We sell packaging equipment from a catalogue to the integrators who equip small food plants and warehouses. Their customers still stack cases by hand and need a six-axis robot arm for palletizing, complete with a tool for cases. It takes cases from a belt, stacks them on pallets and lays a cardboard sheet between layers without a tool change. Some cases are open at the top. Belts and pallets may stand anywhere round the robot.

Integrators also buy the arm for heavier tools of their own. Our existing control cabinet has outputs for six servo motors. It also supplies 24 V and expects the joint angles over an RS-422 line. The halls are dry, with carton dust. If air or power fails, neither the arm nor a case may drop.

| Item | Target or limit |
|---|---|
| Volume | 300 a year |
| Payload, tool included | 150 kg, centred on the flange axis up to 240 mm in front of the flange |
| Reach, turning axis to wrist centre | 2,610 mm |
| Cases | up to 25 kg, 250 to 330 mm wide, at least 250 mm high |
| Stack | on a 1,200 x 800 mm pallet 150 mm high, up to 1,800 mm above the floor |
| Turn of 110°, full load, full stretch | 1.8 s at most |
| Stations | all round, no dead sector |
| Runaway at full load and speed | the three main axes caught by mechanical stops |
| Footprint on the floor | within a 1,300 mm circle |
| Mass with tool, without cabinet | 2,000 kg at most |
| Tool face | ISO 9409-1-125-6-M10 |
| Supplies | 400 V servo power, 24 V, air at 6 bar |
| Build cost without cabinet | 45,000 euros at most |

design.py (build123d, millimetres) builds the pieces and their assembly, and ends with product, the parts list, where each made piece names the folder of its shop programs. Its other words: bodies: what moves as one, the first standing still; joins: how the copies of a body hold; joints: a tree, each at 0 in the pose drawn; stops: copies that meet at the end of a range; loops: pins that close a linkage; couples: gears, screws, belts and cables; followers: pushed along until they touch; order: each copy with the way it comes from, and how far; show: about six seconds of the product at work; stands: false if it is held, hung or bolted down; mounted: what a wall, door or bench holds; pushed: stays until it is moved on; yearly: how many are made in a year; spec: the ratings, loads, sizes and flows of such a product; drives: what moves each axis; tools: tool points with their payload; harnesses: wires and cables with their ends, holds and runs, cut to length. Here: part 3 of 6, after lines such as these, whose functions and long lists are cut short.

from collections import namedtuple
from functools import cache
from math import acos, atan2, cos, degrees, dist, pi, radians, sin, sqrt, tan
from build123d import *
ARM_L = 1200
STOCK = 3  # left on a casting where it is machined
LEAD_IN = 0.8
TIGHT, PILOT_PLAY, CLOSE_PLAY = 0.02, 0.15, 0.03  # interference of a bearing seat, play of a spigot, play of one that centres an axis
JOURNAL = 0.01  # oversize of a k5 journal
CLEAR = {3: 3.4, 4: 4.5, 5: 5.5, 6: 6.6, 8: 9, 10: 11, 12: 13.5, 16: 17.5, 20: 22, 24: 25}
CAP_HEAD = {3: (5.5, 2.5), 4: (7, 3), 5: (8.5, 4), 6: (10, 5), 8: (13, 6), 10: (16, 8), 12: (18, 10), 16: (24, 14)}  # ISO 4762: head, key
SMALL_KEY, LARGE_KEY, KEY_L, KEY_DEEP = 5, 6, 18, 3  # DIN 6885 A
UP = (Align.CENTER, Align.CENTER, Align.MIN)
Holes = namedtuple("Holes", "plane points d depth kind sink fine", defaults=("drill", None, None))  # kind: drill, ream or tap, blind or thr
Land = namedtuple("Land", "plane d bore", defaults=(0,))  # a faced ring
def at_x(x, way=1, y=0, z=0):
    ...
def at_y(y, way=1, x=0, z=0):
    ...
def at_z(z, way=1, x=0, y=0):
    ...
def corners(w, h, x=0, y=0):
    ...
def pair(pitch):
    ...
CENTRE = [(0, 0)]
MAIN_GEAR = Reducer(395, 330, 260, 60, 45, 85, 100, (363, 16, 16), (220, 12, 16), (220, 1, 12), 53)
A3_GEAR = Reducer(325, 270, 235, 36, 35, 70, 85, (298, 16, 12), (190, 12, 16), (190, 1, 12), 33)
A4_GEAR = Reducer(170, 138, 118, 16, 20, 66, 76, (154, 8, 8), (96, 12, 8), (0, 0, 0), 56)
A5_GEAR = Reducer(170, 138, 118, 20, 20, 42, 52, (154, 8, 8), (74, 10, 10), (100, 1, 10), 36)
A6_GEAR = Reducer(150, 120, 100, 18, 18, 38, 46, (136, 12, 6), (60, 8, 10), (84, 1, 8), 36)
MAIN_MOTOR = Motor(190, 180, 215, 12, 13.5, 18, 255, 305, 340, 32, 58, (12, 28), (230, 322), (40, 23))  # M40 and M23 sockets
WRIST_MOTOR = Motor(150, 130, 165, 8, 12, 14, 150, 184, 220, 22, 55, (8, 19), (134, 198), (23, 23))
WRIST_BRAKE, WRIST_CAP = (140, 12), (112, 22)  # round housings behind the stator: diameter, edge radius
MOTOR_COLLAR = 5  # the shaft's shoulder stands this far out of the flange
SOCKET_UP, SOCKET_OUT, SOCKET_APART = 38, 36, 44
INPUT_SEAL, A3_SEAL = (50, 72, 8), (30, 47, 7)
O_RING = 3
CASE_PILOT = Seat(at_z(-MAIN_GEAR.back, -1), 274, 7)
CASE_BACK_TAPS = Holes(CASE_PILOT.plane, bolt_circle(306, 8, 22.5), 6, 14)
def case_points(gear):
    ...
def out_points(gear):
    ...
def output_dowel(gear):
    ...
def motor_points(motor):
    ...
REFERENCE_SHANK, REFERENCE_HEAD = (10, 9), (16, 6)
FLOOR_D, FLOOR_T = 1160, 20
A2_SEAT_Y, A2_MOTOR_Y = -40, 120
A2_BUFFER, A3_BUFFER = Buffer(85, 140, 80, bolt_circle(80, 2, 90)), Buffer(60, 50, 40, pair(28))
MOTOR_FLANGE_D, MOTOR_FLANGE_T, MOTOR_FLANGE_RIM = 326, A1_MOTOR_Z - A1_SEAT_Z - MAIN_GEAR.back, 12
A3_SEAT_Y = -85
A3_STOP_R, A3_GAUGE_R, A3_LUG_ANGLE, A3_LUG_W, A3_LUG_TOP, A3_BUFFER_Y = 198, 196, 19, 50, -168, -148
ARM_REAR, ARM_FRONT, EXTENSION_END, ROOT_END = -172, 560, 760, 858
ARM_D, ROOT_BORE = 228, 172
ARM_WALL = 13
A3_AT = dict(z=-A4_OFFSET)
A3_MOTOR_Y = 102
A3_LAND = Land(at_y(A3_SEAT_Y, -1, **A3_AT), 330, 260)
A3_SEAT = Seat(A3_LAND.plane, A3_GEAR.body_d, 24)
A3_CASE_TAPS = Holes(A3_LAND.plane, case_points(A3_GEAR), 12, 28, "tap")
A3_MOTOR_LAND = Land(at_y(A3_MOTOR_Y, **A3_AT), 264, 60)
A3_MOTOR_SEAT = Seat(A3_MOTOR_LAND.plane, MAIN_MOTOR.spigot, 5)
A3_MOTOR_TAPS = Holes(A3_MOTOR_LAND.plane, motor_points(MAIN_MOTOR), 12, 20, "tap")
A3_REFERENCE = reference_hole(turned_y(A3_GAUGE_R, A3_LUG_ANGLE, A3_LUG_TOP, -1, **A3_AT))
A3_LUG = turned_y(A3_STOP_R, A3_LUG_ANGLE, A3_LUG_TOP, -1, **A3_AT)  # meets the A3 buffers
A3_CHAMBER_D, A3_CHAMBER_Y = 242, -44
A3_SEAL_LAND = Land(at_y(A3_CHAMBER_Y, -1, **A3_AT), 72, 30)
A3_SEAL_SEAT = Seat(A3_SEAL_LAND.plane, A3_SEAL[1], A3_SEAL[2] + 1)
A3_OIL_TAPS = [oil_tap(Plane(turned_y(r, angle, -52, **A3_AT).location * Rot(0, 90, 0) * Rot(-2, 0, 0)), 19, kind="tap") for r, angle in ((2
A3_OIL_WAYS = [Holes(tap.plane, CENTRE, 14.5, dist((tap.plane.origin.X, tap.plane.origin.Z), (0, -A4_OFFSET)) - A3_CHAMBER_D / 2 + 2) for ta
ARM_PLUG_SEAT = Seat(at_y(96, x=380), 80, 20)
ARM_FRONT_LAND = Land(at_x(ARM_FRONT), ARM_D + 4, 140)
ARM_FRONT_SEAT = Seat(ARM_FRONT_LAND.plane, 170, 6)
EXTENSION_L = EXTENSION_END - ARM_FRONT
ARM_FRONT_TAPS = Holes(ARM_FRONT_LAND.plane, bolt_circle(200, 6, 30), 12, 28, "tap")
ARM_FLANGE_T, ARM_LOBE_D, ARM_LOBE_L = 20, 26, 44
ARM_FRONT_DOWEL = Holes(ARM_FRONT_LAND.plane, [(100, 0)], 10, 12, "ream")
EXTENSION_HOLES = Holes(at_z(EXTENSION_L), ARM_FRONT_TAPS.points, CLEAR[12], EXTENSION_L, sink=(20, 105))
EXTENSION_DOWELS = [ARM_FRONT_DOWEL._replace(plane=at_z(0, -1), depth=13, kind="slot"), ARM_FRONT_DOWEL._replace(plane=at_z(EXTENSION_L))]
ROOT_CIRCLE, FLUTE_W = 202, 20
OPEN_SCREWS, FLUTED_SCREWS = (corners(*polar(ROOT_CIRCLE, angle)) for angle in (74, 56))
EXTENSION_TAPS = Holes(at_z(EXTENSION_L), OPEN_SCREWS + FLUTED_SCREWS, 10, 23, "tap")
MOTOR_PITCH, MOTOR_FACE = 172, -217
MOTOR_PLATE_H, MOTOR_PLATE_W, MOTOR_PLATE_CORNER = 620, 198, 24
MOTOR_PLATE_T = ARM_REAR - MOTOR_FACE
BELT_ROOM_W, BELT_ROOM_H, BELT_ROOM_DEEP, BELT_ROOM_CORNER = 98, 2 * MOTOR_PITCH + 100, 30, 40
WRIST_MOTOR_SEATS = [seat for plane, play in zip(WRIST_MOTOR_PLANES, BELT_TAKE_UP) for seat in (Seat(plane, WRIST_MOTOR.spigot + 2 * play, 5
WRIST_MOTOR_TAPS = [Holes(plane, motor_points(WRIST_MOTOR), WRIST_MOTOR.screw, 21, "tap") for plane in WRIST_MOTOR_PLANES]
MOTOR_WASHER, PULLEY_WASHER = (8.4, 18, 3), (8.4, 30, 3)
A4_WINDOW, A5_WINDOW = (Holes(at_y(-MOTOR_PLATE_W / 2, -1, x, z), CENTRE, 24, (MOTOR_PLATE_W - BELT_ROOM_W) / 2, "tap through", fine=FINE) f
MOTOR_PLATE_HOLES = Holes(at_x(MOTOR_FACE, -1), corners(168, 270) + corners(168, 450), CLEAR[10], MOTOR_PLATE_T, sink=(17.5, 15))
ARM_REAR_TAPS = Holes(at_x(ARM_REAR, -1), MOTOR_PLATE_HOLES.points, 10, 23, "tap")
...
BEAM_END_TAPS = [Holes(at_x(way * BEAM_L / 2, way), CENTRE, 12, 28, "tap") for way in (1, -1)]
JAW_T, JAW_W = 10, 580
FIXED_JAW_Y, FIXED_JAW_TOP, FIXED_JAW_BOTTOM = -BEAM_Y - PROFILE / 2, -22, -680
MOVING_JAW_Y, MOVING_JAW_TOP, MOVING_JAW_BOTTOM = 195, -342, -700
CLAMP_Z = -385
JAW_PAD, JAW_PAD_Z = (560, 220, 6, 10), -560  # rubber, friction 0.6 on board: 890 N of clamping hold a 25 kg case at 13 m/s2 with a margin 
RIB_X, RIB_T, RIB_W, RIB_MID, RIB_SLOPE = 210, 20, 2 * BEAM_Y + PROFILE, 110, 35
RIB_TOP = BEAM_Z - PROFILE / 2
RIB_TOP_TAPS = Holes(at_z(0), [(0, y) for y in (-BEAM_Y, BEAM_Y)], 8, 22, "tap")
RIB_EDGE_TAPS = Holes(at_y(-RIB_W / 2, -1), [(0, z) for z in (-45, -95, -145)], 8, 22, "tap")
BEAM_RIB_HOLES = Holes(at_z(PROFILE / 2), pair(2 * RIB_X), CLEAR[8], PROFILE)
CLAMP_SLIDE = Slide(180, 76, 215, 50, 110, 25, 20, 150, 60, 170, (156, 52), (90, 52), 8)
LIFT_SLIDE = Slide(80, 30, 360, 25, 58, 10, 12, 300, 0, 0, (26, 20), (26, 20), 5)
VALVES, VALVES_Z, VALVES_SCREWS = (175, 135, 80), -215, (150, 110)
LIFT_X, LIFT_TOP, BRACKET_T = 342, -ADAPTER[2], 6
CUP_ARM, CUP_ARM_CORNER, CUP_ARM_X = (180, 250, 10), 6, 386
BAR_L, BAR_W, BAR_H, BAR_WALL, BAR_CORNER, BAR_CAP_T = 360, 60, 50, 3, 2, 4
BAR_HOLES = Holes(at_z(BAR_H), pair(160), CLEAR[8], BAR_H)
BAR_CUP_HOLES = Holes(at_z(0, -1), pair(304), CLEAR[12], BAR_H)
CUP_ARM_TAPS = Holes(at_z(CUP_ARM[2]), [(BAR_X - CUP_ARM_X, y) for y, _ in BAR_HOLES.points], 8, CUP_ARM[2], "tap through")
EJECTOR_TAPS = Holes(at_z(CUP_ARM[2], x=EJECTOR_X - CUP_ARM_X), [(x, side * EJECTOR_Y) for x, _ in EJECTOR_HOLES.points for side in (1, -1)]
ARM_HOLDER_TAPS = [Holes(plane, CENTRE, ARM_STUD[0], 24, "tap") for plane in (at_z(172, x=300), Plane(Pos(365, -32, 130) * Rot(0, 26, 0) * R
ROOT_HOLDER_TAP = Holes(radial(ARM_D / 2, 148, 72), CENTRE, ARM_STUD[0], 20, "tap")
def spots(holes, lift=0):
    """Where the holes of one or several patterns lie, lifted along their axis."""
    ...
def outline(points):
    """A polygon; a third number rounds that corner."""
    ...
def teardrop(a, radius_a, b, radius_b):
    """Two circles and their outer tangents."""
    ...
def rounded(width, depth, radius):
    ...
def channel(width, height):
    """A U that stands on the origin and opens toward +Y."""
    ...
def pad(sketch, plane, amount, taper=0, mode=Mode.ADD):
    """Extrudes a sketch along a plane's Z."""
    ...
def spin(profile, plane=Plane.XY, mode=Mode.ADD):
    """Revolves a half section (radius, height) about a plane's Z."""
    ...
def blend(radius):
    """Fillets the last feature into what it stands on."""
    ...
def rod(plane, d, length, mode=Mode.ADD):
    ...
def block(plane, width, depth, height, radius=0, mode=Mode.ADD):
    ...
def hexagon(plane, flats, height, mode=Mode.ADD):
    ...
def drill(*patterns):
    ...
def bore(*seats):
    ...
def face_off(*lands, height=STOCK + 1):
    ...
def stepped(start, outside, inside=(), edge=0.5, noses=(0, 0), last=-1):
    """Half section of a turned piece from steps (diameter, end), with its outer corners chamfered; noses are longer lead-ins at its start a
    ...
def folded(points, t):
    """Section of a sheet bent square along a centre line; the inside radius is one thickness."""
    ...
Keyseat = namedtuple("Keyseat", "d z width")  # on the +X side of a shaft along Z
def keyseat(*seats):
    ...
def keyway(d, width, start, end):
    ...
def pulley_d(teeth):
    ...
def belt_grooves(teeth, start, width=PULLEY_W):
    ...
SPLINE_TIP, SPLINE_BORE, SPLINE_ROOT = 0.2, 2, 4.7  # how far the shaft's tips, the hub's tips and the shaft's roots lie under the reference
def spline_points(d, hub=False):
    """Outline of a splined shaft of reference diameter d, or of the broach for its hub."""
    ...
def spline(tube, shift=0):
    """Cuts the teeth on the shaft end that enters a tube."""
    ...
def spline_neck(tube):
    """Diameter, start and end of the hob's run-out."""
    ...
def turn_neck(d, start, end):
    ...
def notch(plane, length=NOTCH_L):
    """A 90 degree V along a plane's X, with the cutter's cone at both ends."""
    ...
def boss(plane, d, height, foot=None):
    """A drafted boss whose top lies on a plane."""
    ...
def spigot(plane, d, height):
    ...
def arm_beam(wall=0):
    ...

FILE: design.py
@cache
def arm_housing_outside():
    with BuildPart() as arm:
        arm_beam()
        # Barrel round A3: the reducer's seat on the right, the motor's boss on the left
        spin([(0, A3_SEAT_Y - STOCK), (163, A3_SEAT_Y - STOCK), (168, 0), (162, 60, 20), (132, 90), (129, A3_MOTOR_Y + STOCK), (0, A3_MOTOR_Y + STOCK)], at_y(0, **A3_AT))
        blend(6)
        rod(at_x(ARM_FRONT - ARM_FLANGE_T), ARM_D, ARM_FLANGE_T + STOCK)
        spin([(0, -20), (60, -20), (52, 0), (0, 0)], ARM_PLUG_SEAT.plane)
        blend(4)
        pad(rounded(A3_BUFFER.radial - 4, A3_LUG_W - 1.4, 8), Plane(A3_LUG.location * at_z(0, -1).location), 82, taper=-1.5)
        for tap in A3_OIL_TAPS:
            boss(tap.plane, 34, 14, 50)
        boss(A4_WINDOW.plane, 32, 4, 38)
        for taps, height, foot in zip(ARM_HOLDER_TAPS, (44, 30), (60, 92)):
            boss(taps.plane, 32, height, foot)
        # Lobes behind the flange take the extension's screws
        for y, z in ARM_FRONT_TAPS.points:
            crest = Plane((ARM_FRONT, y, z), (0, z, -y), (-1, 0, 0)).location * Pos(0, -ARM_LOBE_D / 2)
            pad(channel(ARM_LOBE_D, 34), Plane(crest), ARM_LOBE_L)
    return arm.part


@cache
def arm_housing_room():
    with BuildPart() as room:
        arm_beam(ARM_WALL)
        # Rear wall with the belt room and the bulkhead for the drive hubs
        block(at_x(ARM_REAR - 10), 300, 600, BULKHEAD_X + 22 - ARM_REAR, mode=Mode.SUBTRACT)
        rod(at_x(BULKHEAD_X), 92, BULKHEAD_SEAT.depth + 5, Mode.SUBTRACT)
        block(at_x(ARM_REAR - STOCK), BELT_ROOM_W, BELT_ROOM_H, BULKHEAD_X - ARM_REAR, BELT_ROOM_CORNER)
        rod(at_x(BULKHEAD_X - STOCK), BULKHEAD_SEAT.d - 2 * STOCK, BULKHEAD_SEAT.depth + 10)
        # Walls behind the reducer's seat, the motor's and the lug, and round the oil ways
        rod(at_y(-46, -1, **A3_AT), 340, 60, Mode.SUBTRACT)
        rod(at_y(70, **A3_AT), 250, 40, Mode.SUBTRACT)
        block(A3_LUG.offset(-90), 100, 86, 20, 20, Mode.SUBTRACT)
        block(A3_LUG.offset(-110), 30, 24, 88, 8)
        for oil in A3_OIL_WAYS:
            rod(oil.plane.offset(-oil.depth), 30, oil.depth, Mode.SUBTRACT)
        rod(A3_SEAL_LAND.plane.offset(-ARM_WALL), A3_CHAMBER_D + 2 * ARM_WALL, 30, Mode.SUBTRACT)
        seat = A3_GEAR.body_d / 2
        floor, hole = A3_CHAMBER_Y, A3_SEAL[1] / 2 - STOCK
        spin([(0, -100), (seat - STOCK, -100), (seat - STOCK, -64), (A3_CHAMBER_D / 2, -64), (A3_CHAMBER_D / 2, floor), (34, floor), (32, floor - STOCK), (hole, floor - STOCK), (hole, 0), (0, 0)], at_y(0, **A3_AT))
        rod(at_y(60, **A3_AT), 62, A3_MOTOR_Y + STOCK - 60)
        rod(ARM_PLUG_SEAT.plane.offset(-40), ARM_PLUG_SEAT.d - 2 * STOCK, 40)
        rod(at_x(ARM_FRONT - 30), 144, 30 + STOCK)
        rod(ARM_HOLDER_TAPS[1].plane.offset(-38), 34, 38, Mode.SUBTRACT)
    return room.part


ARM_TAPS = [A3_CASE_TAPS, A3_MOTOR_TAPS, ARM_FRONT_TAPS, ARM_REAR_TAPS, RETAINER_TAPS, A4_WINDOW, *A3_OIL_WAYS, *A3_OIL_TAPS, *ARM_HOLDER_TAPS]


def make_arm_housing():
    with BuildPart() as arm:
        add(arm_housing_outside())
        add(arm_housing_room(), mode=Mode.SUBTRACT)
        face_off(Land(ARM_REAR_TAPS.plane, 600), A3_MOTOR_LAND, A3_SEAL_LAND, ARM_FRONT_LAND, BULKHEAD_LAND, *RETAINER_LANDS)
        face_off(A3_LAND, height=16)
        bore(A3_SEAT, A3_SEAL_SEAT, A3_MOTOR_SEAT, ARM_PLUG_SEAT, ARM_FRONT_SEAT, BULKHEAD_SEAT)
        drill(ARM_FRONT_DOWEL, ARM_REAR_DOWELS, A3_REFERENCE, *ARM_TAPS)
    return arm.part


def make_bearing_retainer():
    with BuildPart() as retainer:
        with BuildSketch():
            Circle(RETAINER[1] / 2)
            SlotCenterToCenter(RETAINER_PITCH, 18, rotation=90)
            Circle(RETAINER[0] / 2, mode=Mode.SUBTRACT)
            with Locations(*RETAINER_TAPS.points):
                Circle(CLEAR[5] / 2, mode=Mode.SUBTRACT)
        extrude(amount=RETAINER[2])
    return retainer.part


def make_motor_plate():
    with BuildPart() as plate:
        block(at_x(MOTOR_FACE), MOTOR_PLATE_W, MOTOR_PLATE_H, MOTOR_PLATE_T, MOTOR_PLATE_CORNER)
        block(at_x(ARM_REAR - BELT_ROOM_DEEP), BELT_ROOM_W, BELT_ROOM_H, BELT_ROOM_DEEP, BELT_ROOM_CORNER, Mode.SUBTRACT)
        bore(*WRIST_MOTOR_SEATS)
        drill(MOTOR_PLATE_HOLES, MOTOR_PLATE_DOWEL, MOTOR_PLATE_SLOT, WEIGHT_HOLES, A5_WINDOW, *WRIST_MOTOR_TAPS)
    return plate.part


def counterweight_outside():
    with BuildPart() as weight:
        with BuildSketch(Plane.XZ):
            add(outline(WEIGHT_OUTLINE + [(x, -z, *r) for x, z, *r in WEIGHT_OUTLINE[::-1]]))
        extrude(amount=WEIGHT_W / 2, taper=1)
        with BuildSketch(Plane.XZ.offset(WEIGHT_W / 2)):
            with Locations((MOTOR_FACE, 0)):
                RectangleRounded(2 * WEIGHT_WINDOW[0], WEIGHT_WINDOW[1], 60)
        extrude(amount=-WEIGHT_W / 2, taper=1, mode=Mode.SUBTRACT)
        fillet(weight.faces().sort_by(Axis.Y)[0].edges().filter_by_position(Axis.X, -1000, MOTOR_FACE - 20), WEIGHT_EDGE)
        mirror(about=Plane.XZ)
        boss(WEIGHT_EYE_TAP.plane, 38, 8, 50)
    return weight.part


def counterweight_room():
    with BuildPart() as room:
        # A channel round the motors keeps the wall within what the foundry pours
        half = [(-268, 240), (-290, 284, 20), (-512, 304, 40), (-574, 120, 200)]
        pad(outline(half + [(p[0], -p[1], *p[2:]) for p in half[::-1]]), at_y(WEIGHT_W / 2 - 42, -1), WEIGHT_W - 84)
    return room.part


def make_counterweight():
    with BuildPart() as weight:
        add(counterweight_outside())
        add(counterweight_room(), mode=Mode.SUBTRACT)
        face_off(Land(WEIGHT_TAPS.plane, 800))
        drill(WEIGHT_TAPS, WEIGHT_EYE_TAP)
    return weight.part


EXTENSION = stepped(-5, [(ARM_FRONT_SEAT.d - PILOT_PLAY, 0), (ARM_D, EXTENSION_L), (ROOT_BORE - PILOT_PLAY, EXTENSION_L + 5)], [(160, EXTENSION_L + 5)], edge=1)


def make_arm_extension():
    with BuildPart() as extension:
        spin(EXTENSION)
        drill(EXTENSION_TAPS, EXTENSION_HOLES, *EXTENSION_DOWELS)
    return extension.part


# ---------------------------------------------------------------- Wrist drive; heights are places along the forearm
REAR_PULLEY_D, WRIST_PULLEY_D = pulley_d(REAR_TEETH), pulley_d(WRIST_TEETH)


def motor_pulley_section(belt_x):
    """An end screw clamps the pulley against the shoulder of the motor's shaft; its cone leads it into the belt."""
    nose, hub_end = belt_x + PULLEY_W + PULLEY_NOSE, MOTOR_SHAFT_END + 0.5
    outside = [(48, belt_x - PULLEY_FLANGE), (REAR_PULLEY_D + 7, belt_x), (REAR_PULLEY_D, nose), *[(38, hub_end)] * (hub_end > nose)]
    return stepped(PULLEY_START, outside, [(WRIST_MOTOR.shaft, hub_end), *[(PULLEY_WASHER[1] + 4, nose)] * (nose > hub_end)], noses=(0, PULLEY_NOSE), last=2)


def motor_pulley_end(belt_x):
    return max(z for _, z in motor_pulley_section(belt_x))


def motor_pulley(belt_x):
    with BuildPart() as pulley:
        spin(motor_pulley_section(belt_x))
        belt_grooves(REAR_TEETH, belt_x, PULLEY_W + PULLEY_NOSE)
        keyway(WRIST_MOTOR.shaft, LARGE_KEY, PULLEY_START, motor_pulley_end(belt_x))
    return pulley.part


def make_a4_motor_pulley():
    return motor_pulley(A4_BELT_X)


def make_a5_motor_pulley():
    return motor_pulley(A5_BELT_X)

def pulley_steps(belt_x):
    return [(REAR_PULLEY_D, belt_x + PULLEY_W), (REAR_PULLEY_D + 7, belt_x + PULLEY_W + PULLEY_FLANGE)]


def stub_steps(bearing, tube):
    return [(bearing[0] + JOURNAL, tube.start), (socket_d(tube) + tube.tight, tube.start + STUB)]


def socket_d(tube):
    """The outer rings in the sockets of the A4 and A5 tubes slide in, and retaining compound holds them."""
    return tube.socket + TIGHT * (tube is not A6_TUBE)


COUPLING_D, COUPLING_END, COUPLING_SLOT = 34, MOTOR_SHAFT_END + 5, 49
A4_HUB = stepped(A4_BELT_X, [*pulley_steps(A4_BELT_X), (70, BULKHEAD_X - 5), (63, BULKHEAD_X - 2), (56, BULKHEAD_X), *stub_steps(HUB_BEARING, A4_TUBE)],
                 [(PULLEY_BEARING[1] + TIGHT, PULLEY_BEARING_X + PULLEY_BEARING[2]), (50, PULLEY_BEARING_X + PULLEY_BEARING[2] + 1.5), (42, A4_TUBE.start + STUB)], noses=(0, 1))
A5_HUB = stepped(A5_BELT_X, [*pulley_steps(A5_BELT_X), (50, PULLEY_BEARING_X - 1.5), (40, PULLEY_BEARING_X), *stub_steps(PULLEY_BEARING, A5_TUBE)], [(COUPLING_D + 3, COUPLING_END + 1.5), (25, A5_TUBE.start + STUB)], noses=(0, 1))
A6_COUPLING = stepped(PULLEY_START + 1, [(COUPLING_D, COUPLING_END), *stub_steps(COUPLING_BEARING, A6_TUBE)], [(WRIST_MOTOR.shaft, MOTOR_SHAFT_END + 1), (0, A6_TUBE.start + STUB)], noses=(0, 1))
HUB_SPACER = stepped(BULKHEAD_X + HUB_BEARING[2], [(56, BULKHEAD_X + HUB_SPREAD)], [(HUB_BEARING[0] + 0.1, BULKHEAD_X + HUB_SPREAD)])


def make_a4_drive_hub():
    with BuildPart() as hub:
        spin(A4_HUB)
        belt_grooves(REAR_TEETH, A4_BELT_X)
    return hub.part


def make_a5_drive_hub():
    with BuildPart() as hub:
        spin(A5_HUB)
        belt_grooves(REAR_TEETH, A5_BELT_X)
    return hub.part


def make_a6_coupling_shaft():
    with BuildPart() as shaft:
        spin(A6_COUPLING)
        with BuildSketch(Plane((0, 0, PULLEY_START), (0, 0, 1), (1, 0, 0))):
            SlotOverall(2 * COUPLING_SLOT, LARGE_KEY)
        extrude(amount=COUPLING_D, mode=Mode.SUBTRACT)
    return shaft.part


def make_hub_spacer():
    with BuildPart() as spacer:
        spin(HUB_SPACER)
    return spacer.part


def drive_tube(tube):
    with BuildPart() as shaft:
        rod(at_z(tube.start), tube.d, tube.end - tube.start)
        rod(at_z(tube.start), tube.socket - SPLINE_BORE, tube.end - tube.start, Mode.SUBTRACT)
        rod(at_z(tube.start), socket_d(tube), SOCKET_DEEP, Mode.SUBTRACT)
        pad(outline(spline_points(tube.socket, hub=True)), at_z(tube.end - tube.spline_l), tube.spline_l, mode=Mode.SUBTRACT)
        rod(at_z(tube.end - tube.spline_l, -1), tube.socket + CHIP_ROOM[0], CHIP_ROOM[1], Mode.SUBTRACT)
        for mouth in (at_z(tube.start, -1), at_z(tube.end)):
            spin([(0, 0), (tube.socket / 2 + LEAD_IN, 0), (0, -tube.socket / 2 - LEAD_IN)], mouth, Mode.SUBTRACT)
    return shaft.part


def make_a4_tube():
    return drive_tube(A4_TUBE)


def make_a5_tube():
    return drive_tube(A5_TUBE)


def make_a6_tube():
    return drive_tube(A6_TUBE)


LARGE_BEVEL_BORE, BEVEL_KEY_Z = 28, (BEVEL_FRONT + BEVEL_BACK) / 2
A5_SHAFT_START, A6_SHAFT_END = A5_TUBE.end - A5_TUBE.spline_l, A6_APEX + BEVEL_BACK + SMALL_BEARING[2]
PILOT_BEARING_X = A5_SHAFT_START + PILOT_SEAL[2] + 1
A5_SHAFT = stepped(A5_SHAFT_START, [(A5_TUBE.socket - SPLINE_TIP, A5_TUBE.end + SPLINE_NECK), (NECK_SEAL[0], NECK_BEARING_X), (SHAFT_BEARING[0] + JOURNAL, A5_APEX - BEVEL_BACK), (LARGE_BEVEL_BORE + 0.03, A5_APEX - BEVEL_FRONT)],
                   [(PILOT_BEARING[1], PILOT_BEARING_X + PILOT_BEARING[2]), (21, PILOT_BEARING_X + PILOT_BEARING[2] + 2), (17, A5_APEX - BEVEL_FRONT)], noses=(SPLINE_NOSE, 0))
A5_SHAFT_KEY = Keyseat(LARGE_BEVEL_BORE, A5_APEX - BEVEL_KEY_Z, LARGE_KEY)
A6_SHAFT = stepped(A6_TUBE.end - A6_TUBE.spline_l, [(A6_TUBE.socket - SPLINE_TIP, A6_TUBE.end + SPLINE_NECK), (SMALL_BEARING[0] + JOURNAL, A6_SHAFT_END - 0.5)], edge=LEAD_IN, noses=(SPLINE_NOSE, 0))
A6_SHAFT_KEY = Keyseat(SMALL_BEARING[0], A6_APEX + BEVEL_KEY_Z, SMALL_KEY)
A6_SHAFT_TAP = Holes(at_z(A6_SHAFT_END - 0.5), CENTRE, 5, 15, "tap")
# The hollow bevel's thrust goes through setting ring, bearings and spacer into the A4 output; the ring is ground to suit the backlash
SPACER = stepped(A4_OUT_X, [(SPACER_COLLAR[0] - 0.04, NECK_BEARING_X)], [(NECK_SEAL[1], NECK_BEARING_X)])
SHAFT_SPACER, SETTING_RING = (stepped(start, [(37, end)], [(SHAFT_BEARING[0] + 0.1, end)])
                              for start, end in ((NECK_BEARING_X + SHAFT_BEARING[2], NECK_BEARING_X + NECK_SPREAD), (NECK_BEARING_END, A5_APEX - BEVEL_BACK + BEVEL_SHIM[2])))


def make_a5_wrist_shaft():
    with BuildPart() as shaft:
        spin(A5_SHAFT)
        turn_neck(*spline_neck(A5_TUBE))
        spline(A5_TUBE)
        keyseat(A5_SHAFT_KEY)
    return shaft.part


def make_a6_wrist_shaft():
    with BuildPart() as shaft:
        spin(A6_SHAFT)
        turn_neck(*spline_neck(A6_TUBE))
        spline(A6_TUBE)
        keyseat(A6_SHAFT_KEY)
        drill(A6_SHAFT_TAP)
    return shaft.part


def make_bearing_spacer():
    with BuildPart() as spacer:
        spin(SPACER)
    return spacer.part


def make_shaft_spacer():
    with BuildPart() as spacer:
        spin(SHAFT_SPACER)
    return spacer.part


def make_setting_ring():
    with BuildPart() as spacer:
        spin(SETTING_RING)
    return spacer.part


# Bevel cartridge, three alike; heights count from the bevel's apex
INNER_BEARING_END, OUTER_BEARING_START = BEVEL_BACK + SMALL_BEARING[2], SLEEVE_END - SMALL_BEARING[2]
SLEEVE = stepped(BEVEL_BACK, [(48, 113), (SLEEVE_D - 0.04, FORK_HALF), (SLEEVE_FLANGE_D, SLEEVE_END)], [(SMALL_BEARING[1] - TIGHT, INNER_BEARING_END), (SLEEVE_SEAL[1], OUTER_BEARING_START), (SMALL_BEARING[1] - TIGHT, SLEEVE_END)])
CROSS_SHAFT = stepped(BEVEL_FRONT + 0.5, [(15, INNER_BEARING_END), (SLEEVE_SEAL[0], OUTER_BEARING_START), (15, SHAFT_END - 0.5)])
CROSS_SHAFT_KEYS = [Keyseat(15, BEVEL_KEY_Z, SMALL_KEY), Keyseat(15, (SLEEVE_END + SHAFT_END) / 2, SMALL_KEY)]
CROSS_SHAFT_TAPS = [Holes(at_z(BEVEL_FRONT + 0.5, -1), CENTRE, 5, 15, "tap"), Holes(at_z(SHAFT_END - 0.5), CENTRE, 5, 15, "tap")]
WRIST_PULLEY = stepped(SLEEVE_END, [(21.5, WRIST_BELT_Y - PULLEY_FLANGE), (WRIST_PULLEY_D + 7, WRIST_BELT_Y), (WRIST_PULLEY_D, SHAFT_END)], [(15, SHAFT_END)])
END_WASHER, BELT_FLANGE = (CLEAR[5], 20, 2), (CLEAR[5], 67, 2)


def make_bearing_sleeve():
    with BuildPart() as sleeve:
        spin(SLEEVE)
        drill(SLEEVE_HOLES)
    return sleeve.part


def make_cross_shaft():
    with BuildPart() as shaft:
        spin(CROSS_SHAFT)
        keyseat(*CROSS_SHAFT_KEYS)
        drill(*CROSS_SHAFT_TAPS)
    return shaft.part


def make_belt_flange():
    with BuildPart() as flange:
        with BuildSketch():
            Circle(BELT_FLANGE[1] / 2)
            Circle(BELT_FLANGE[0] / 2, mode=Mode.SUBTRACT)
        extrude(amount=BELT_FLANGE[2])
    return flange.part


def make_wrist_pulley():
    with BuildPart() as pulley:
        spin(WRIST_PULLEY)
        belt_grooves(WRIST_TEETH, WRIST_BELT_Y)
        keyway(15, SMALL_KEY, SLEEVE_END, SHAFT_END)
    return pulley.part


# ================================================================ Wrist housings
WRIST_ROOT = stepped(0, [(ARM_D, ROOT_L - ROOT_STEP), (204, ROOT_L)], [(ROOT_BORE, ROOT_SHOULDER), (A4_GEAR.body_d, ROOT_L - A4_SEAL[2] - 1), (A4_SEAL[1], ROOT_L)], edge=1)


def make_wrist_root():
    with BuildPart() as root:
        spin(WRIST_ROOT)
        drill(ROOT_HOLES, ROOT_DOWEL, A4_CASE_TAPS, ROOT_HOLDER_TAP)
        notch(A4_NOTCH)
    return root.part


@cache
def wrist_fork_outside():
    with BuildPart() as fork:
        pad(teardrop((ARM_L, 0), FORK_R, (NECK_END - 20, 0), 84), Plane.XZ, FORK_HALF + STOCK, taper=1)
        mirror(about=Plane.XZ)
        # Shoulders, rounded down to the neck
        spin([(0, NECK_END), (102, NECK_END), (148, 884, 40), (175, 960), (175, 1320), (0, 1320)], at_x(0), Mode.INTERSECT)
        rod(at_x(NECK_START - STOCK), NECK_D + 2 * STOCK, NECK_END - NECK_START + STOCK)
        for tap in FORK_OIL_TAPS:
            boss(tap.plane, 34, 8, 52)
        for y, z in FLUTED_SCREWS:
            floor = Plane((NECK_END, y, z), (0, z, 0), (1, 0, 0)).location * Pos(0, -FLUTE_W / 2)
            pad(channel(FLUTE_W, 30), Plane(floor), THROAT_X + 2 * STOCK - NECK_END, mode=Mode.SUBTRACT)
        # Lugs for the gauge cartridges of A4 and A5
        seat = A4_GAUGE_TAP.plane.origin.X
        pad(outline([(-18, 70), (18, 70), (16, A4_GAUGE_R + 16, 14), (-16, A4_GAUGE_R + 16, 14)]), at_x(NECK_END), seat - NECK_END)
        lug = A5_GAUGE_TAP.plane
        pad(outline([(-18, -18, 16), (18, -18, 16), (24, 40), (-24, 40)]), lug.offset(lug.origin.Y), -lug.origin.Y, taper=1.2)
    return fork.part


@cache
def wrist_fork_room():
    with BuildPart() as room:
        # Gap between the cheeks
        pad(outline([(THROAT_X + STOCK, -FORK_GAP, 10), (1330, -FORK_GAP), (1330, FORK_GAP), (THROAT_X + STOCK, FORK_GAP, 10)]), at_z(-120), 240)
        block(at_y(A5_LUG_Y, x=ARM_L, z=-FORK_R - 25), 70, 50, -A5_LUG_Y)
        for tap in A5_PAD_TAPS:
            block(tap.plane, 90, 120, 30, 10)
        for angle in (A5_STOP, -A5_STOP):  # the cheeks clear the nose until it meets its pad
            rod(Plane(Pos(ARM_L, 0, 0) * Rot(0, angle, 0) * at_x(104).location), NOSE_D + 4, 100)
        # Bevel room, which reaches into the cheeks
        half = [(903, 113, 24), (1105, 119, 8), (1105, 92, 8), (1029, 92, 14)]
        pad(outline(half + [(x, -y, r) for x, y, r in half[::-1]]), at_z(-69), 138)
        # Walls behind the flutes, the neck's bearings, the pads and the tensioners
        for y, z in FLUTED_SCREWS:
            rod(at_x(NECK_END, y=y, z=z), FLUTE_W + 22, 1029 - NECK_END, Mode.SUBTRACT)
        rod(at_x(NECK_BEARING_END - 5), 76, 10, Mode.SUBTRACT)
        for tap in (*A5_PAD_TAPS, *TENSIONER_TAPS):
            rod(Plane(spots(tap, -tap.depth - 11)[0]), 26, tap.depth + 10, Mode.SUBTRACT)
        rod(at_x(NECK_START - STOCK), SHAFT_BEARING[1] - 2 * STOCK, 70)
        rod(at_x(THROAT_X - 20), SLEEVE_D - 2 * STOCK, 30)
        for seat in (*FORK_SLEEVE_SEATS, CHEEK_SEAT, A5_SEATS[1]):
            rod(seat.plane.offset(-seat.depth - 5), seat.d - 2 * STOCK, seat.depth + 5 + STOCK)
        rod(A5_SHOULDER.offset(STOCK), A5_SEATS[0].d - 2 * STOCK, A5_SEATS[0].depth)
    return room.part


FORK_TAPS = [A4_OUT_TAPS, A5_CASE_TAPS, THROAT_TAPS, A4_GAUGE_TAP, A5_GAUGE_TAP, *FORK_OIL_TAPS, *A5_PAD_TAPS, *FORK_SLEEVE_TAPS, *TENSIONER_TAPS, *LID_TAPS]


def make_wrist_fork():
    with BuildPart() as fork:
        add(wrist_fork_outside())
        add(wrist_fork_room(), mode=Mode.SUBTRACT)
        face_off(NECK_LAND, THROAT_LAND, *(Land(taps.plane, 800) for taps in LID_TAPS))
        # Land for the A4 seal
        r = NECK_D / 2
        spin([(r - LEAD_IN, NECK_START), (r + 10, NECK_START), (r + 10, NECK_END - 1), (r, NECK_END - 1), (r, NECK_START + LEAD_IN)], at_x(0), Mode.SUBTRACT)
        bore(*NECK_SEATS, *FORK_SLEEVE_SEATS, *A5_SEATS, CHEEK_SEAT, THROAT_SEAT)
        drill(*FORK_TAPS)
    return fork.part


def lid_outline(inset):
    return teardrop((0, 0), LID_FRONT_R - inset, (A5_APEX - ARM_L, 0), LID_REAR_R - inset)


def wrist_cover_outside():
    with BuildPart() as cover:
        pad(lid_outline(0), at_z(-STOCK), LID_LIP_T + STOCK, taper=3)
        pad(lid_outline(LID_LIP), at_z(LID_LIP_T), LID_H - LID_LIP_T, taper=14)
        fillet(cover.edges().group_by(Axis.Z)[-1], 8)
        spin([(0, LID_H - 1), (52, LID_H - 1), (48, LID_H + 7, 3), (0, LID_H + 7)])
        blend(4)
    return cover.part


def wrist_cover_room():
    with BuildPart() as room:
        pad(lid_outline(LID_LIP + LID_WALL - 1), at_z(-STOCK), LID_H - LID_WALL + STOCK, taper=14)
        spin([(0, LID_H - 5), (49, LID_H - 5), (44, LID_H + 3), (0, LID_H + 3)])
    return room.part


def make_wrist_cover():
    with BuildPart() as cover:
        add(wrist_cover_outside())
        add(wrist_cover_room(), mode=Mode.SUBTRACT)
        face_off(Land(LID_HOLES.plane, 800))
        bore(LID_PLUG_SEAT)
        drill(LID_SEATS)
    return cover.part


THROAT_CAP = stepped(-SMALL_BEARING[2], [(SLEEVE_D - 0.04, 0), (SLEEVE_FLANGE_D, THROAT_CAP_T)], [(SMALL_BEARING[1] - TIGHT, 0), (29, THROAT_CAP_T - 3), (0, THROAT_CAP_T)])


def make_throat_cap():
    with BuildPart() as cap:
        spin(THROAT_CAP)
        drill(THROAT_CAP_HOLES)
    return cap.part


def swing_housing_outside():
    with BuildPart() as housing:
        side = SWING_HALF + STOCK
        spin([(0, -side), (SWING_R - 3, -side), (SWING_R, 0), (SWING_R - 3, side), (0, side)], at_y(0))
        spin([(0, 0), (71, 0), (72, 80, 40), (75, 104, 30), (NOSE_D / 2, 134, 15), (NOSE_D / 2, NOSE_X + STOCK), (0, NOSE_X + STOCK)], at_x(0))
        blend(8)
        boss(A5_REFERENCE.plane, 26, 16)
        for tap in SWING_OIL_TAPS:
            boss(tap.plane, 34, 10, 48)
    return housing.part


def swing_housing_room():
    with BuildPart() as room:
        side = SWING_HALF + STOCK
        spin([(0, -side), (45, -side), (45, -56), (54, -54), (54, 47, 4), (22, 47), (22, side), (0, side)], at_y(0))
        spin([(0, 30), (33, 30), (33, 102), (57, 102, 8), (57, A6_GEAR_X + STOCK), (72, A6_GEAR_X + STOCK), (72, NOSE_X + STOCK), (0, NOSE_X + STOCK)], at_x(0))
    return room.part


SWING_TAPS = [TRUNNION_TAPS, A6_CASE_TAPS, NOSE_TAPS, *SWING_OIL_TAPS]


def make_swing_housing():
    with BuildPart() as housing:
        add(swing_housing_outside())
        add(swing_housing_room(), mode=Mode.SUBTRACT)
        face_off(SWING_LEFT_LAND, SWING_RIGHT_LAND, NOSE_LAND)
        bore(SWING_SEAT, TRUNNION_SEAT, *NOSE_SEATS)
        drill(A5_OUT_HOLES, A5_DOWEL, A5_REFERENCE, *SWING_TAPS)
    return housing.part


TRUNNION = stepped(SWING_HALF - 10, [(TRUNNION_SEAT.d - CLOSE_PLAY, SWING_HALF), (122, SWING_HALF + 12), (98, FORK_HALF - TRUNNION_BEARING[2]), (TRUNNION_BEARING[0] + 0.01, FORK_HALF)], [(SLEEVE_D, FORK_HALF)])


def make_trunnion():
    with BuildPart() as trunnion:
        spin(TRUNNION)
        drill(TRUNNION_HOLES, TRUNNION_SLEEVE_TAPS)
    return trunnion.part


HAND_CAP = stepped(-3, [(NOSE_SEATS[0].d - PILOT_PLAY, 0), (NOSE_D, HAND_CAP_T)], [(A6_GEAR.body_d + 4, 1.5), (A6_SEAL[0] + 2, HAND_CAP_T - A6_SEAL[2] - 1), (A6_SEAL[1], HAND_CAP_T)], edge=LEAD_IN)


def make_hand_cap():
    with BuildPart() as cap:
        spin(HAND_CAP)
        drill(HAND_CAP_HOLES, A6_GAUGE_TAP)
    return cap.part


TOOL_FLANGE = stepped(-FLANGE_T, [(A6_SEAL[0], -FLANGE_HEAD), (FLANGE_D, 0)], [(A6_GEAR.out_d, FLANGE_FLOOR), (36, -8), (FLANGE_RECESS, 0)], noses=(1.5, 0))


def make_tool_flange():
    with BuildPart() as flange:
        spin(TOOL_FLANGE)
        drill(FLANGE_HOLES, FLANGE_TAPS, FLANGE_DOWEL, A6_DOWEL)
        notch(A6_NOTCH)
    return flange.part


REFERENCE_PIN = stepped(-REFERENCE_SHANK[1], [(REFERENCE_SHANK[0] + 0.04, 0), REFERENCE_HEAD])
REFERENCE_NOTCH = (at_z(REFERENCE_HEAD[1]), REFERENCE_HEAD[0] + 2)


def make_reference_pin():
    with BuildPart() as pin:
        spin(REFERENCE_PIN)
        notch(*REFERENCE_NOTCH)
    return pin.part


# ================================================================ Gripper
ADAPTER_SPIGOT, ADAPTER_CORNER = (FLANGE_RECESS - 0.05, 4), 15


def make_adapter_plate():
    with BuildPart() as plate:
        block(at_z(-ADAPTER[2]), *ADAPTER, ADAPTER_CORNER)
        spigot(Plane.XY, *ADAPTER_SPIGOT)
        drill(ADAPTER_HOLES, ADAPTER_DOWEL, ADAPTER_TAPS, SWIVEL_HOLES, OUTLET_HOLES)
    return plate.part


def profile_points():
    """Framing profile 45 x 45 with four 10 mm slots."""
    h = PROFILE / 2
    side = [(h, 2 - h), (h, -5), (h - 5, -5), (h - 5, -10), (h - 8, -10), (h - 13, -5), (h - 13, 5), (h - 8, 10), (h - 5, 10), (h - 5, 5), (h, 5), (h, h - 2)]
    return [(x * c - y * s, x * s + y * c) for c, s in ((1, 0), (0, 1), (-1, 0), (0, -1)) for x, y in side]


def profile(length):
    pad(outline(profile_points()), at_x(-length / 2), length)
    rod(at_x(-length / 2), PROFILE_CORE, length, Mode.SUBTRACT)


def make_gripper_beam():
    with BuildPart() as beam:
        profile(BEAM_L)
        drill(BEAM_ACCESS, BEAM_HOLES, BEAM_SIDE_HOLES, BEAM_RIB_HOLES, *BEAM_END_TAPS)
    return beam.part


def make_cup_bar():
    with BuildPart() as bar:
        end = at_x(-BAR_L / 2, z=BAR_H / 2)
        block(end, BAR_W, BAR_H, BAR_L, BAR_CORNER)
        block(end, BAR_W - 2 * BAR_WALL, BAR_H - 2 * BAR_WALL, BAR_L, mode=Mode.SUBTRACT)
        drill(BAR_HOLES, BAR_CUP_HOLES)
    return bar.part


# The jaws lie flat here: their Y is the gripper's Z.
FIXED_JAW_TAPS = Holes(at_z(JAW_T, y=BEAM_Z), BEAM_SIDE_HOLES.points, 8, JAW_T, "tap through")
SUPPLY_PORT, HOSE_PORT_D = (80, -100), 30


def fixed_jaw_flat():
    with BuildSketch() as flat:
        with Locations((0, (FIXED_JAW_TOP + FIXED_JAW_BOTTOM) / 2)):
            RectangleRounded(JAW_W, FIXED_JAW_TOP - FIXED_JAW_BOTTOM, 15)
        with Locations(*corners(*CLAMP_SLIDE.back_screws, y=CLAMP_Z), *corners(*VALVES_SCREWS, y=VALVES_Z), *[(x, RIB_TOP + z) for x in (-RIB_X, RIB_X) for _, z in RIB_EDGE_TAPS.points]):
            Circle(CLEAR[8] / 2, mode=Mode.SUBTRACT)
        with Locations(*[(x, CLAMP_Z) for x, _ in pair(CLAMP_SLIDE.rods)]):
            Circle(CLAMP_SLIDE.rod_d / 2 + 10, mode=Mode.SUBTRACT)
        with Locations(SUPPLY_PORT, *[(x, VALVES_Z - 40) for x, _ in pair(360)]):
            Circle(HOSE_PORT_D / 2, mode=Mode.SUBTRACT)  # for the swivel's and the clamp's hoses
    return flat.sketch


def make_fixed_jaw():
    with BuildPart() as jaw:
        pad(fixed_jaw_flat(), Plane.XY, JAW_T)
        drill(FIXED_JAW_TAPS)
    return jaw.part


def make_moving_jaw():
    with BuildPart() as jaw:
        with BuildSketch():
            with Locations((0, (MOVING_JAW_TOP + MOVING_JAW_BOTTOM) / 2)):
                RectangleRounded(JAW_W + 30, MOVING_JAW_TOP - MOVING_JAW_BOTTOM, 15)
            with Locations(*corners(*CLAMP_SLIDE.yoke_screws, y=CLAMP_Z)):
                Circle(CLEAR[8] / 2, mode=Mode.SUBTRACT)
        extrude(amount=JAW_T)
    return jaw.part


def make_jaw_rib():
    with BuildPart() as rib:
        half, drop = RIB_W / 2, RIB_W / 2 * tan(radians(RIB_SLOPE))
        pad(outline([(-half, 0), (-half, -RIB_MID - drop), (half, drop - RIB_MID), (half, 0)]), at_x(-RIB_T / 2), RIB_T)
        drill(RIB_TOP_TAPS, RIB_EDGE_TAPS)
    return rib.part


def make_jaw_pad():
    with BuildPart() as lining:
        block(Plane.XY, *JAW_PAD)
    return lining.part


BRACKET_W, BRACKET_REACH = 2 * BEAM_Y + PROFILE, 54
LIFT_POINTS = [(y, x) for x, y in corners(*LIFT_SLIDE.back_screws)]


def make_lift_bracket():
    with BuildPart() as bracket:
        x, z = BEAM_L / 2 + BRACKET_T / 2, LIFT_TOP + BRACKET_T / 2
        pad(folded([(x, BEAM_Z - PROFILE / 2), (x, z), (BEAM_L / 2 + BRACKET_REACH, z)], BRACKET_T), Plane.XZ.offset(-BRACKET_W / 2), BRACKET_W)
        drill(BRACKET_HOLES, LIFT_HOLES)
    return bracket.part


BRACKET_HOLES = Holes(at_x(BEAM_L / 2 + BRACKET_T, z=BEAM_Z), pair(2 * BEAM_Y), CLEAR[12], BRACKET_T)
LIFT_HOLES = Holes(at_z(LIFT_TOP + BRACKET_T, x=LIFT_X), LIFT_POINTS, CLEAR[LIFT_SLIDE.screw], BRACKET_T)
CUP_ARM_HOLES = Holes(at_z(0, -1, x=LIFT_X - CUP_ARM_X), LIFT_POINTS, CLEAR[LIFT_SLIDE.screw], CUP_ARM[2])


def make_cup_arm():
    with BuildPart() as arm:
        block(Plane.XY, *CUP_ARM, CUP_ARM_CORNER)
        drill(CUP_ARM_HOLES, CUP_ARM_TAPS, EJECTOR_TAPS)
    return arm.part


# ================================================================ Bought parts
def ring(sizes, plane=Plane.XY):
    rod(plane, sizes[1], sizes[2])
    rod(plane, sizes[0], sizes[2], Mode.SUBTRACT)


@cache
def make_ring(sizes):
    with BuildPart() as part:
        ring(sizes)
    return part.part


@cache
def make_screw(d, length):
    """ISO 4762, and ISO 4017 in M24."""
    with BuildPart() as screw:
        spin([(0, -length), (d / 2 - 0.6, -length), (d / 2, 0.6 - length), (d / 2, 0), (0, 0)])
        if d in CAP_HEAD:
            head, key = CAP_HEAD[d]
            spin([(0, 0), (head / 2, 0), (head / 2, 0.9 * d), (head / 2 - 0.1 * d, d), (0, d)])
            hexagon(at_z(0.45 * d), key, d, Mode.SUBTRACT)
        else:
            hexagon(Plane.XY, 36, 15)
    return screw.part


@cache
def make_dowel(d, length):
    with BuildPart() as dowel:
        spin(stepped(0, [(d, length)], edge=1))
    return dowel.part

@cache
def make_key(width):
    with BuildPart() as key:
        with BuildSketch():
            SlotOverall(KEY_L, width)
        extrude(amount=width)
    return key.part


def make_anchor():
    """Drawn from the floor up"""
    with BuildPart() as anchor:
        spin(stepped(-FLOOR_T, [(20, 0), (40, 4), (20, 62)], edge=1))
        hexagon(at_z(4), 30, 18)
    return anchor.part


def make_pillar(flats, length, thread, deep):
    with BuildPart() as pillar:
        hexagon(Plane.XY, flats, length)
        rod(at_z(-6), thread, 6)
        rod(at_z(length - deep), thread, deep, Mode.SUBTRACT)
    return pillar.part


@cache
def make_bearing_ring(sizes, outer):
    """One ring of a ball bearing; the balls go with the outer."""
    r, big_r, w = sizes[0] / 2, sizes[1] / 2, sizes[2]
    land, track = r + 0.32 * (big_r - r), r + 0.2 * (big_r - r)
    play, back = (0.03, big_r) if outer else (0, r)
    with BuildPart() as part:
        spin([(back, 0), (land + play, 0), (land + play, 0.25 * w), (track + play, 0.4 * w), (track + play, 0.6 * w), (land + play, 0.75 * w), (land + play, w), (back, w)])
    return part.part


@cache
def make_lip_seal(sizes):
    """DIN 3760 A; the rubber jacket is 0.3 over its seat."""
    r, big_r, w = sizes[0] / 2, (sizes[1] + 0.3) / 2, sizes[2]
    with BuildPart() as seal:
        spin([(big_r, 0), (big_r, w), (r + 1, w), (r - 0.2, 2), (r + 1, 0.5), (r + 2.5, 0.5), (r + 3, w - 2), (big_r - 2, w - 2), (big_r - 2, 0)])
    return seal.part


def o_ring_d(gear):
    return gear.body_d - 5


O_RING_Z = -9


@cache
def make_o_ring(d):
    with BuildPart() as part:
        Torus((d + O_RING) / 2, O_RING / 2)
    return part.part


def main_bearing(gear):
    """Bore, outside and width of a reducer's two angular-contact bearings, and their heights."""
    w = round(gear.out_d / 11)
    return (gear.out_d - 8, gear.out_d + 2 * w - 10, w), (2, gear.nose - w - 5)


@cache
def make_main_bearing(gear):
    return make_ring(main_bearing(gear)[0])


@cache
def make_reducer_case(gear):
    sizes, heights = main_bearing(gear)
    with BuildPart() as case:
        spin(stepped(2 - A3_SEAT.depth if gear is A3_GEAR else -gear.back, [(gear.body_d - PILOT_PLAY, 0), (gear.flange_d, gear.flange), (gear.body_d - PILOT_PLAY, gear.nose)], [(gear.out_d + 0.4, gear.nose)], edge=1))
        r = o_ring_d(gear) / 2
        spin([(r, O_RING_Z - 2), (r + 3, O_RING_Z - 2), (r + 3, O_RING_Z + 2), (r, O_RING_Z + 2)], at_z(o_ring_shift(gear)), Mode.SUBTRACT)
        for z in heights:
            rod(at_z(z), sizes[1], sizes[2], Mode.SUBTRACT)
        drill(case_holes(gear))
        if gear is MAIN_GEAR:
            bore(CASE_PILOT)
            drill(CASE_BACK_TAPS)
    return case.part


def o_ring_shift(gear):
    """A4 and A5 are centred by the nose, the others by the spigot."""
    return gear.flange - 2 * O_RING_Z if gear in (A4_GEAR, A5_GEAR) else 0


def case_holes(gear):
    return Holes(at_z(0, -1) if gear in (A4_GEAR, A5_GEAR) else at_z(gear.flange), case_points(gear), CLEAR[gear.case_bolts[2]], gear.flange)


def output_holes(gear):
    m = gear.out_bolts[2]
    return Holes(at_z(-gear.back, -1), out_points(gear), CLEAR[m], gear.back + gear.out) if gear is A4_GEAR else Holes(at_z(gear.out), out_points(gear), m, 2 * m + 2)


OIL_PORT = Holes(at_z(MAIN_GEAR.out), CENTRE, 6, 12)  # the lowest point of A1; at A2 the link arm's hub shuts it


@cache
def make_reducer_output(gear):
    """The carrier with its cranks and cycloid discs."""
    (d, outside, w), heights = main_bearing(gear)
    with BuildPart() as output:
        spin(stepped(-gear.back, [(gear.out_d - (CLOSE_PLAY if gear is A5_GEAR else PILOT_PLAY), gear.out)], edge=1))
        for z in heights:
            spin([(d / 2 - 0.03, z - 0.03), (outside / 2, z - 0.03), (outside / 2, z + w + 0.03), (d / 2 - 0.03, z + w + 0.03)], mode=Mode.SUBTRACT)
        rod(at_z(-gear.back), gear.bore, gear.back + gear.out - {A4_GEAR: 0, MAIN_GEAR: OIL_PORT.depth}.get(gear, 6), Mode.SUBTRACT)
        drill(output_holes(gear), *[OIL_PORT] * (gear is MAIN_GEAR))
        if gear.dowels[1]:
            drill(output_dowel(gear))
        if gear in (A4_GEAR, A5_GEAR, A6_GEAR):
            rod(at_z(-0.03), gear.bore + 8.06, 20.06, Mode.SUBTRACT)
    return output.part


def make_wrist_input(gear, start):
    """The input shaft of a wrist reducer, with its eccentrics; A4's is hollow."""
    with BuildPart() as shaft:
        inside = [(gear.bore - 0.06, 0), (gear.bore + 8, 20), (gear.bore - 0.06, gear.out - 8)]
        if gear is A4_GEAR:
            spin(stepped(start, [(A4_TUBE.socket - SPLINE_TIP, -gear.back - 1), *inside], [(NECK_SEAL[0] + 2, gear.out - 8)], noses=(SPLINE_NOSE, 0)))
            spline(A4_TUBE, -A4_GEAR_X)
        else:
            seat = start + (SHAFT_END - SLEEVE_END if gear is A5_GEAR else BEVEL_BACK - BEVEL_FRONT) - 0.5
            # A6's bevel gear is a push fit, which its key and end screw hold
            spin(stepped(start, [*([(15 - TIGHT, seat), (INPUT_BEARING[0] + TIGHT / 2, -gear.back)] if gear is A6_GEAR else [(15, seat)]), *inside]))
            keyseat(A5_INPUT_KEY if gear is A5_GEAR else A6_INPUT_KEY)
            drill(input_tap(start))
    return shaft.part


def input_tap(start):
    return Holes(at_z(start, -1), CENTRE, 5, 16)


A4_INPUT_START, A5_INPUT_START, A6_INPUT_START = A4_TUBE.end - A4_TUBE.spline_l - A4_GEAR_X, A5_GEAR_Y - SHAFT_END + 0.5, BEVEL_FRONT + 0.5 - A6_GEAR_X
A5_INPUT_KEY, A6_INPUT_KEY = Keyseat(15, A5_GEAR_Y - CROSS_SHAFT_KEYS[1].z, SMALL_KEY), Keyseat(15, BEVEL_KEY_Z - A6_GEAR_X, SMALL_KEY)


def motor_key(motor, mode=Mode.ADD, start=10):
    block(at_z(start, x=motor.shaft / 2), 2 * KEY_DEEP, LARGE_KEY, motor.shaft_l - 5 - start, mode=mode)


PINION_REACH = (MOTOR_FLANGE_T, A2_MOTOR_Y - A2_SEAT_Y - MAIN_GEAR.back, A3_MOTOR_Y - A3_SEAT_Y - A3_GEAR.back)  # from each motor to its reducer
PINION_IN = 40


def shaft_tap(motor):
    return Holes(at_z(motor.shaft_l), CENTRE, *motor.shaft_tap)


def make_input_gear(gear, reach):
    """Slides over the key of the motor's shaft, and a screw draws it against the shaft's end."""
    with BuildPart() as shaft:
        sleeve = MAIN_MOTOR.shaft_l + 8
        rod(at_z(6), INPUT_SEAL[0], sleeve - 6)
        rod(at_z(6), 30, reach + PINION_IN - 6)
        rod(at_z(reach + PINION_IN - 30), gear.bore - 3, 30)
        rod(Plane.XY, CLEAR[12], reach + PINION_IN, Mode.SUBTRACT)
        rod(at_z(6), MAIN_MOTOR.shaft + 0.02, MAIN_MOTOR.shaft_l - 6, Mode.SUBTRACT)
        motor_key(MAIN_MOTOR, Mode.SUBTRACT, 6)
    return shaft.part


def motor_holes(motor):
    return Holes(at_z(-motor.flange, -1), motor_points(motor), motor.hole, motor.flange)


def motor_socket(motor, which):
    """The mouth of an angled socket: 0 for power and brake, 1 for the resolver."""
    x, z = motor.side / 2 + SOCKET_UP, -motor.sockets[which]
    return at_y(-SOCKET_OUT, -1, x, z) if motor is MAIN_MOTOR else at_z(z + SOCKET_OUT, 1, x, (which - 0.5) * SOCKET_APART)


def motor_body(motor, side, start, end, socket=None):
    """A length of the motor, its corners fluted for the screws."""
    half, cut = side / 2, round(motor.circle / sqrt(8)) - 11
    quarter = [(half, -cut, 4), (half, cut, 4), (cut, cut, motor.screw - 1)]
    pad(outline([(x * c - y * s, x * s + y * c, r) for c, s in ((1, 0), (0, 1), (-1, 0), (0, -1)) for x, y, r in quarter]), at_z(-end), end - start)
    if socket is not None:
        angled_socket(motor, socket, half - 1)


def motor_dome(start, end, d, radius):
    spin([(0, -end), (d / 2, -end, radius), (d / 2, -start), (0, -start)])


def angled_socket(motor, which, foot):
    mouth, thread = motor_socket(motor, which), motor.plugs[which]
    heel = mouth.offset(-SOCKET_OUT).origin
    block(at_x(foot, 1, heel.Y, heel.Z), thread + 5, thread + 5, heel.X - foot + thread / 2 + 2, 5)
    rod(mouth.offset(-SOCKET_OUT), thread, SOCKET_OUT)


@cache
def make_stator(motor):
    with BuildPart() as stator:
        block(at_z(-motor.flange), motor.side, motor.side, motor.flange, 20)
        spin(stepped(0, [(motor.spigot - PILOT_PLAY, 3.5)]))
        motor_body(motor, motor.side, motor.flange, motor.stator, 0)
        # Cooling grooves
        with Locations(*[Rot(0, 0, turn) * Pos(motor.side / 2, y, 30 - motor.stator) for turn in (90, 180, 270) for y in (-9, 9)]):
            Box(6, 5, motor.stator - 70, align=UP, mode=Mode.SUBTRACT)
        rod(at_z(-motor.stator), motor.shaft + 0.06, motor.stator, Mode.SUBTRACT)
        rod(at_z(-40), motor.shaft + 8.06, 44, Mode.SUBTRACT)
        rod(at_z(25 - motor.stator), motor.side / 2 + 2, motor.stator - 55, Mode.SUBTRACT)
        drill(motor_holes(motor))
    return stator.part


@cache
def make_rotor(motor):
    """Shaft with magnets, brake disc and resolver rotor."""
    with BuildPart() as rotor:
        spin(stepped(8 - motor.length, [(16, -motor.brake - 22), (36, -motor.brake - 6), (motor.shaft, -motor.stator - 16), (motor.side * 0.6, -motor.stator - 8), (motor.shaft, 25.1 - motor.stator),
                                        (motor.side / 2, -30.1), (motor.shaft + 8, MOTOR_COLLAR), (motor.shaft, motor.shaft_l)]))
        motor_key(motor)
        drill(shaft_tap(motor))
    return rotor.part


@cache
def make_brake(motor):
    with BuildPart() as brake:
        if motor is WRIST_MOTOR:
            motor_dome(motor.stator, motor.brake, *WRIST_BRAKE)
        else:
            motor_body(motor, motor.side - 4, motor.stator, motor.brake)
        rod(at_z(-motor.brake), motor.shaft + 4, motor.brake - motor.stator, Mode.SUBTRACT)
        rod(at_z(-motor.stator - 16.3), motor.side * 0.6 + 4, 8.6, Mode.SUBTRACT)
    return brake.part


@cache
def make_resolver(motor):
    with BuildPart() as resolver:
        if motor is WRIST_MOTOR:
            motor_dome(motor.brake, motor.length, *WRIST_CAP)
            angled_socket(motor, 1, 26)
        else:
            motor_body(motor, motor.side - 24, motor.brake, motor.length, 1)
        rod(at_z(6 - motor.length), 37, motor.length - motor.brake - 6, Mode.SUBTRACT)
        rod(at_z(-motor.length), 44, 1.5, Mode.SUBTRACT)
    return resolver.part
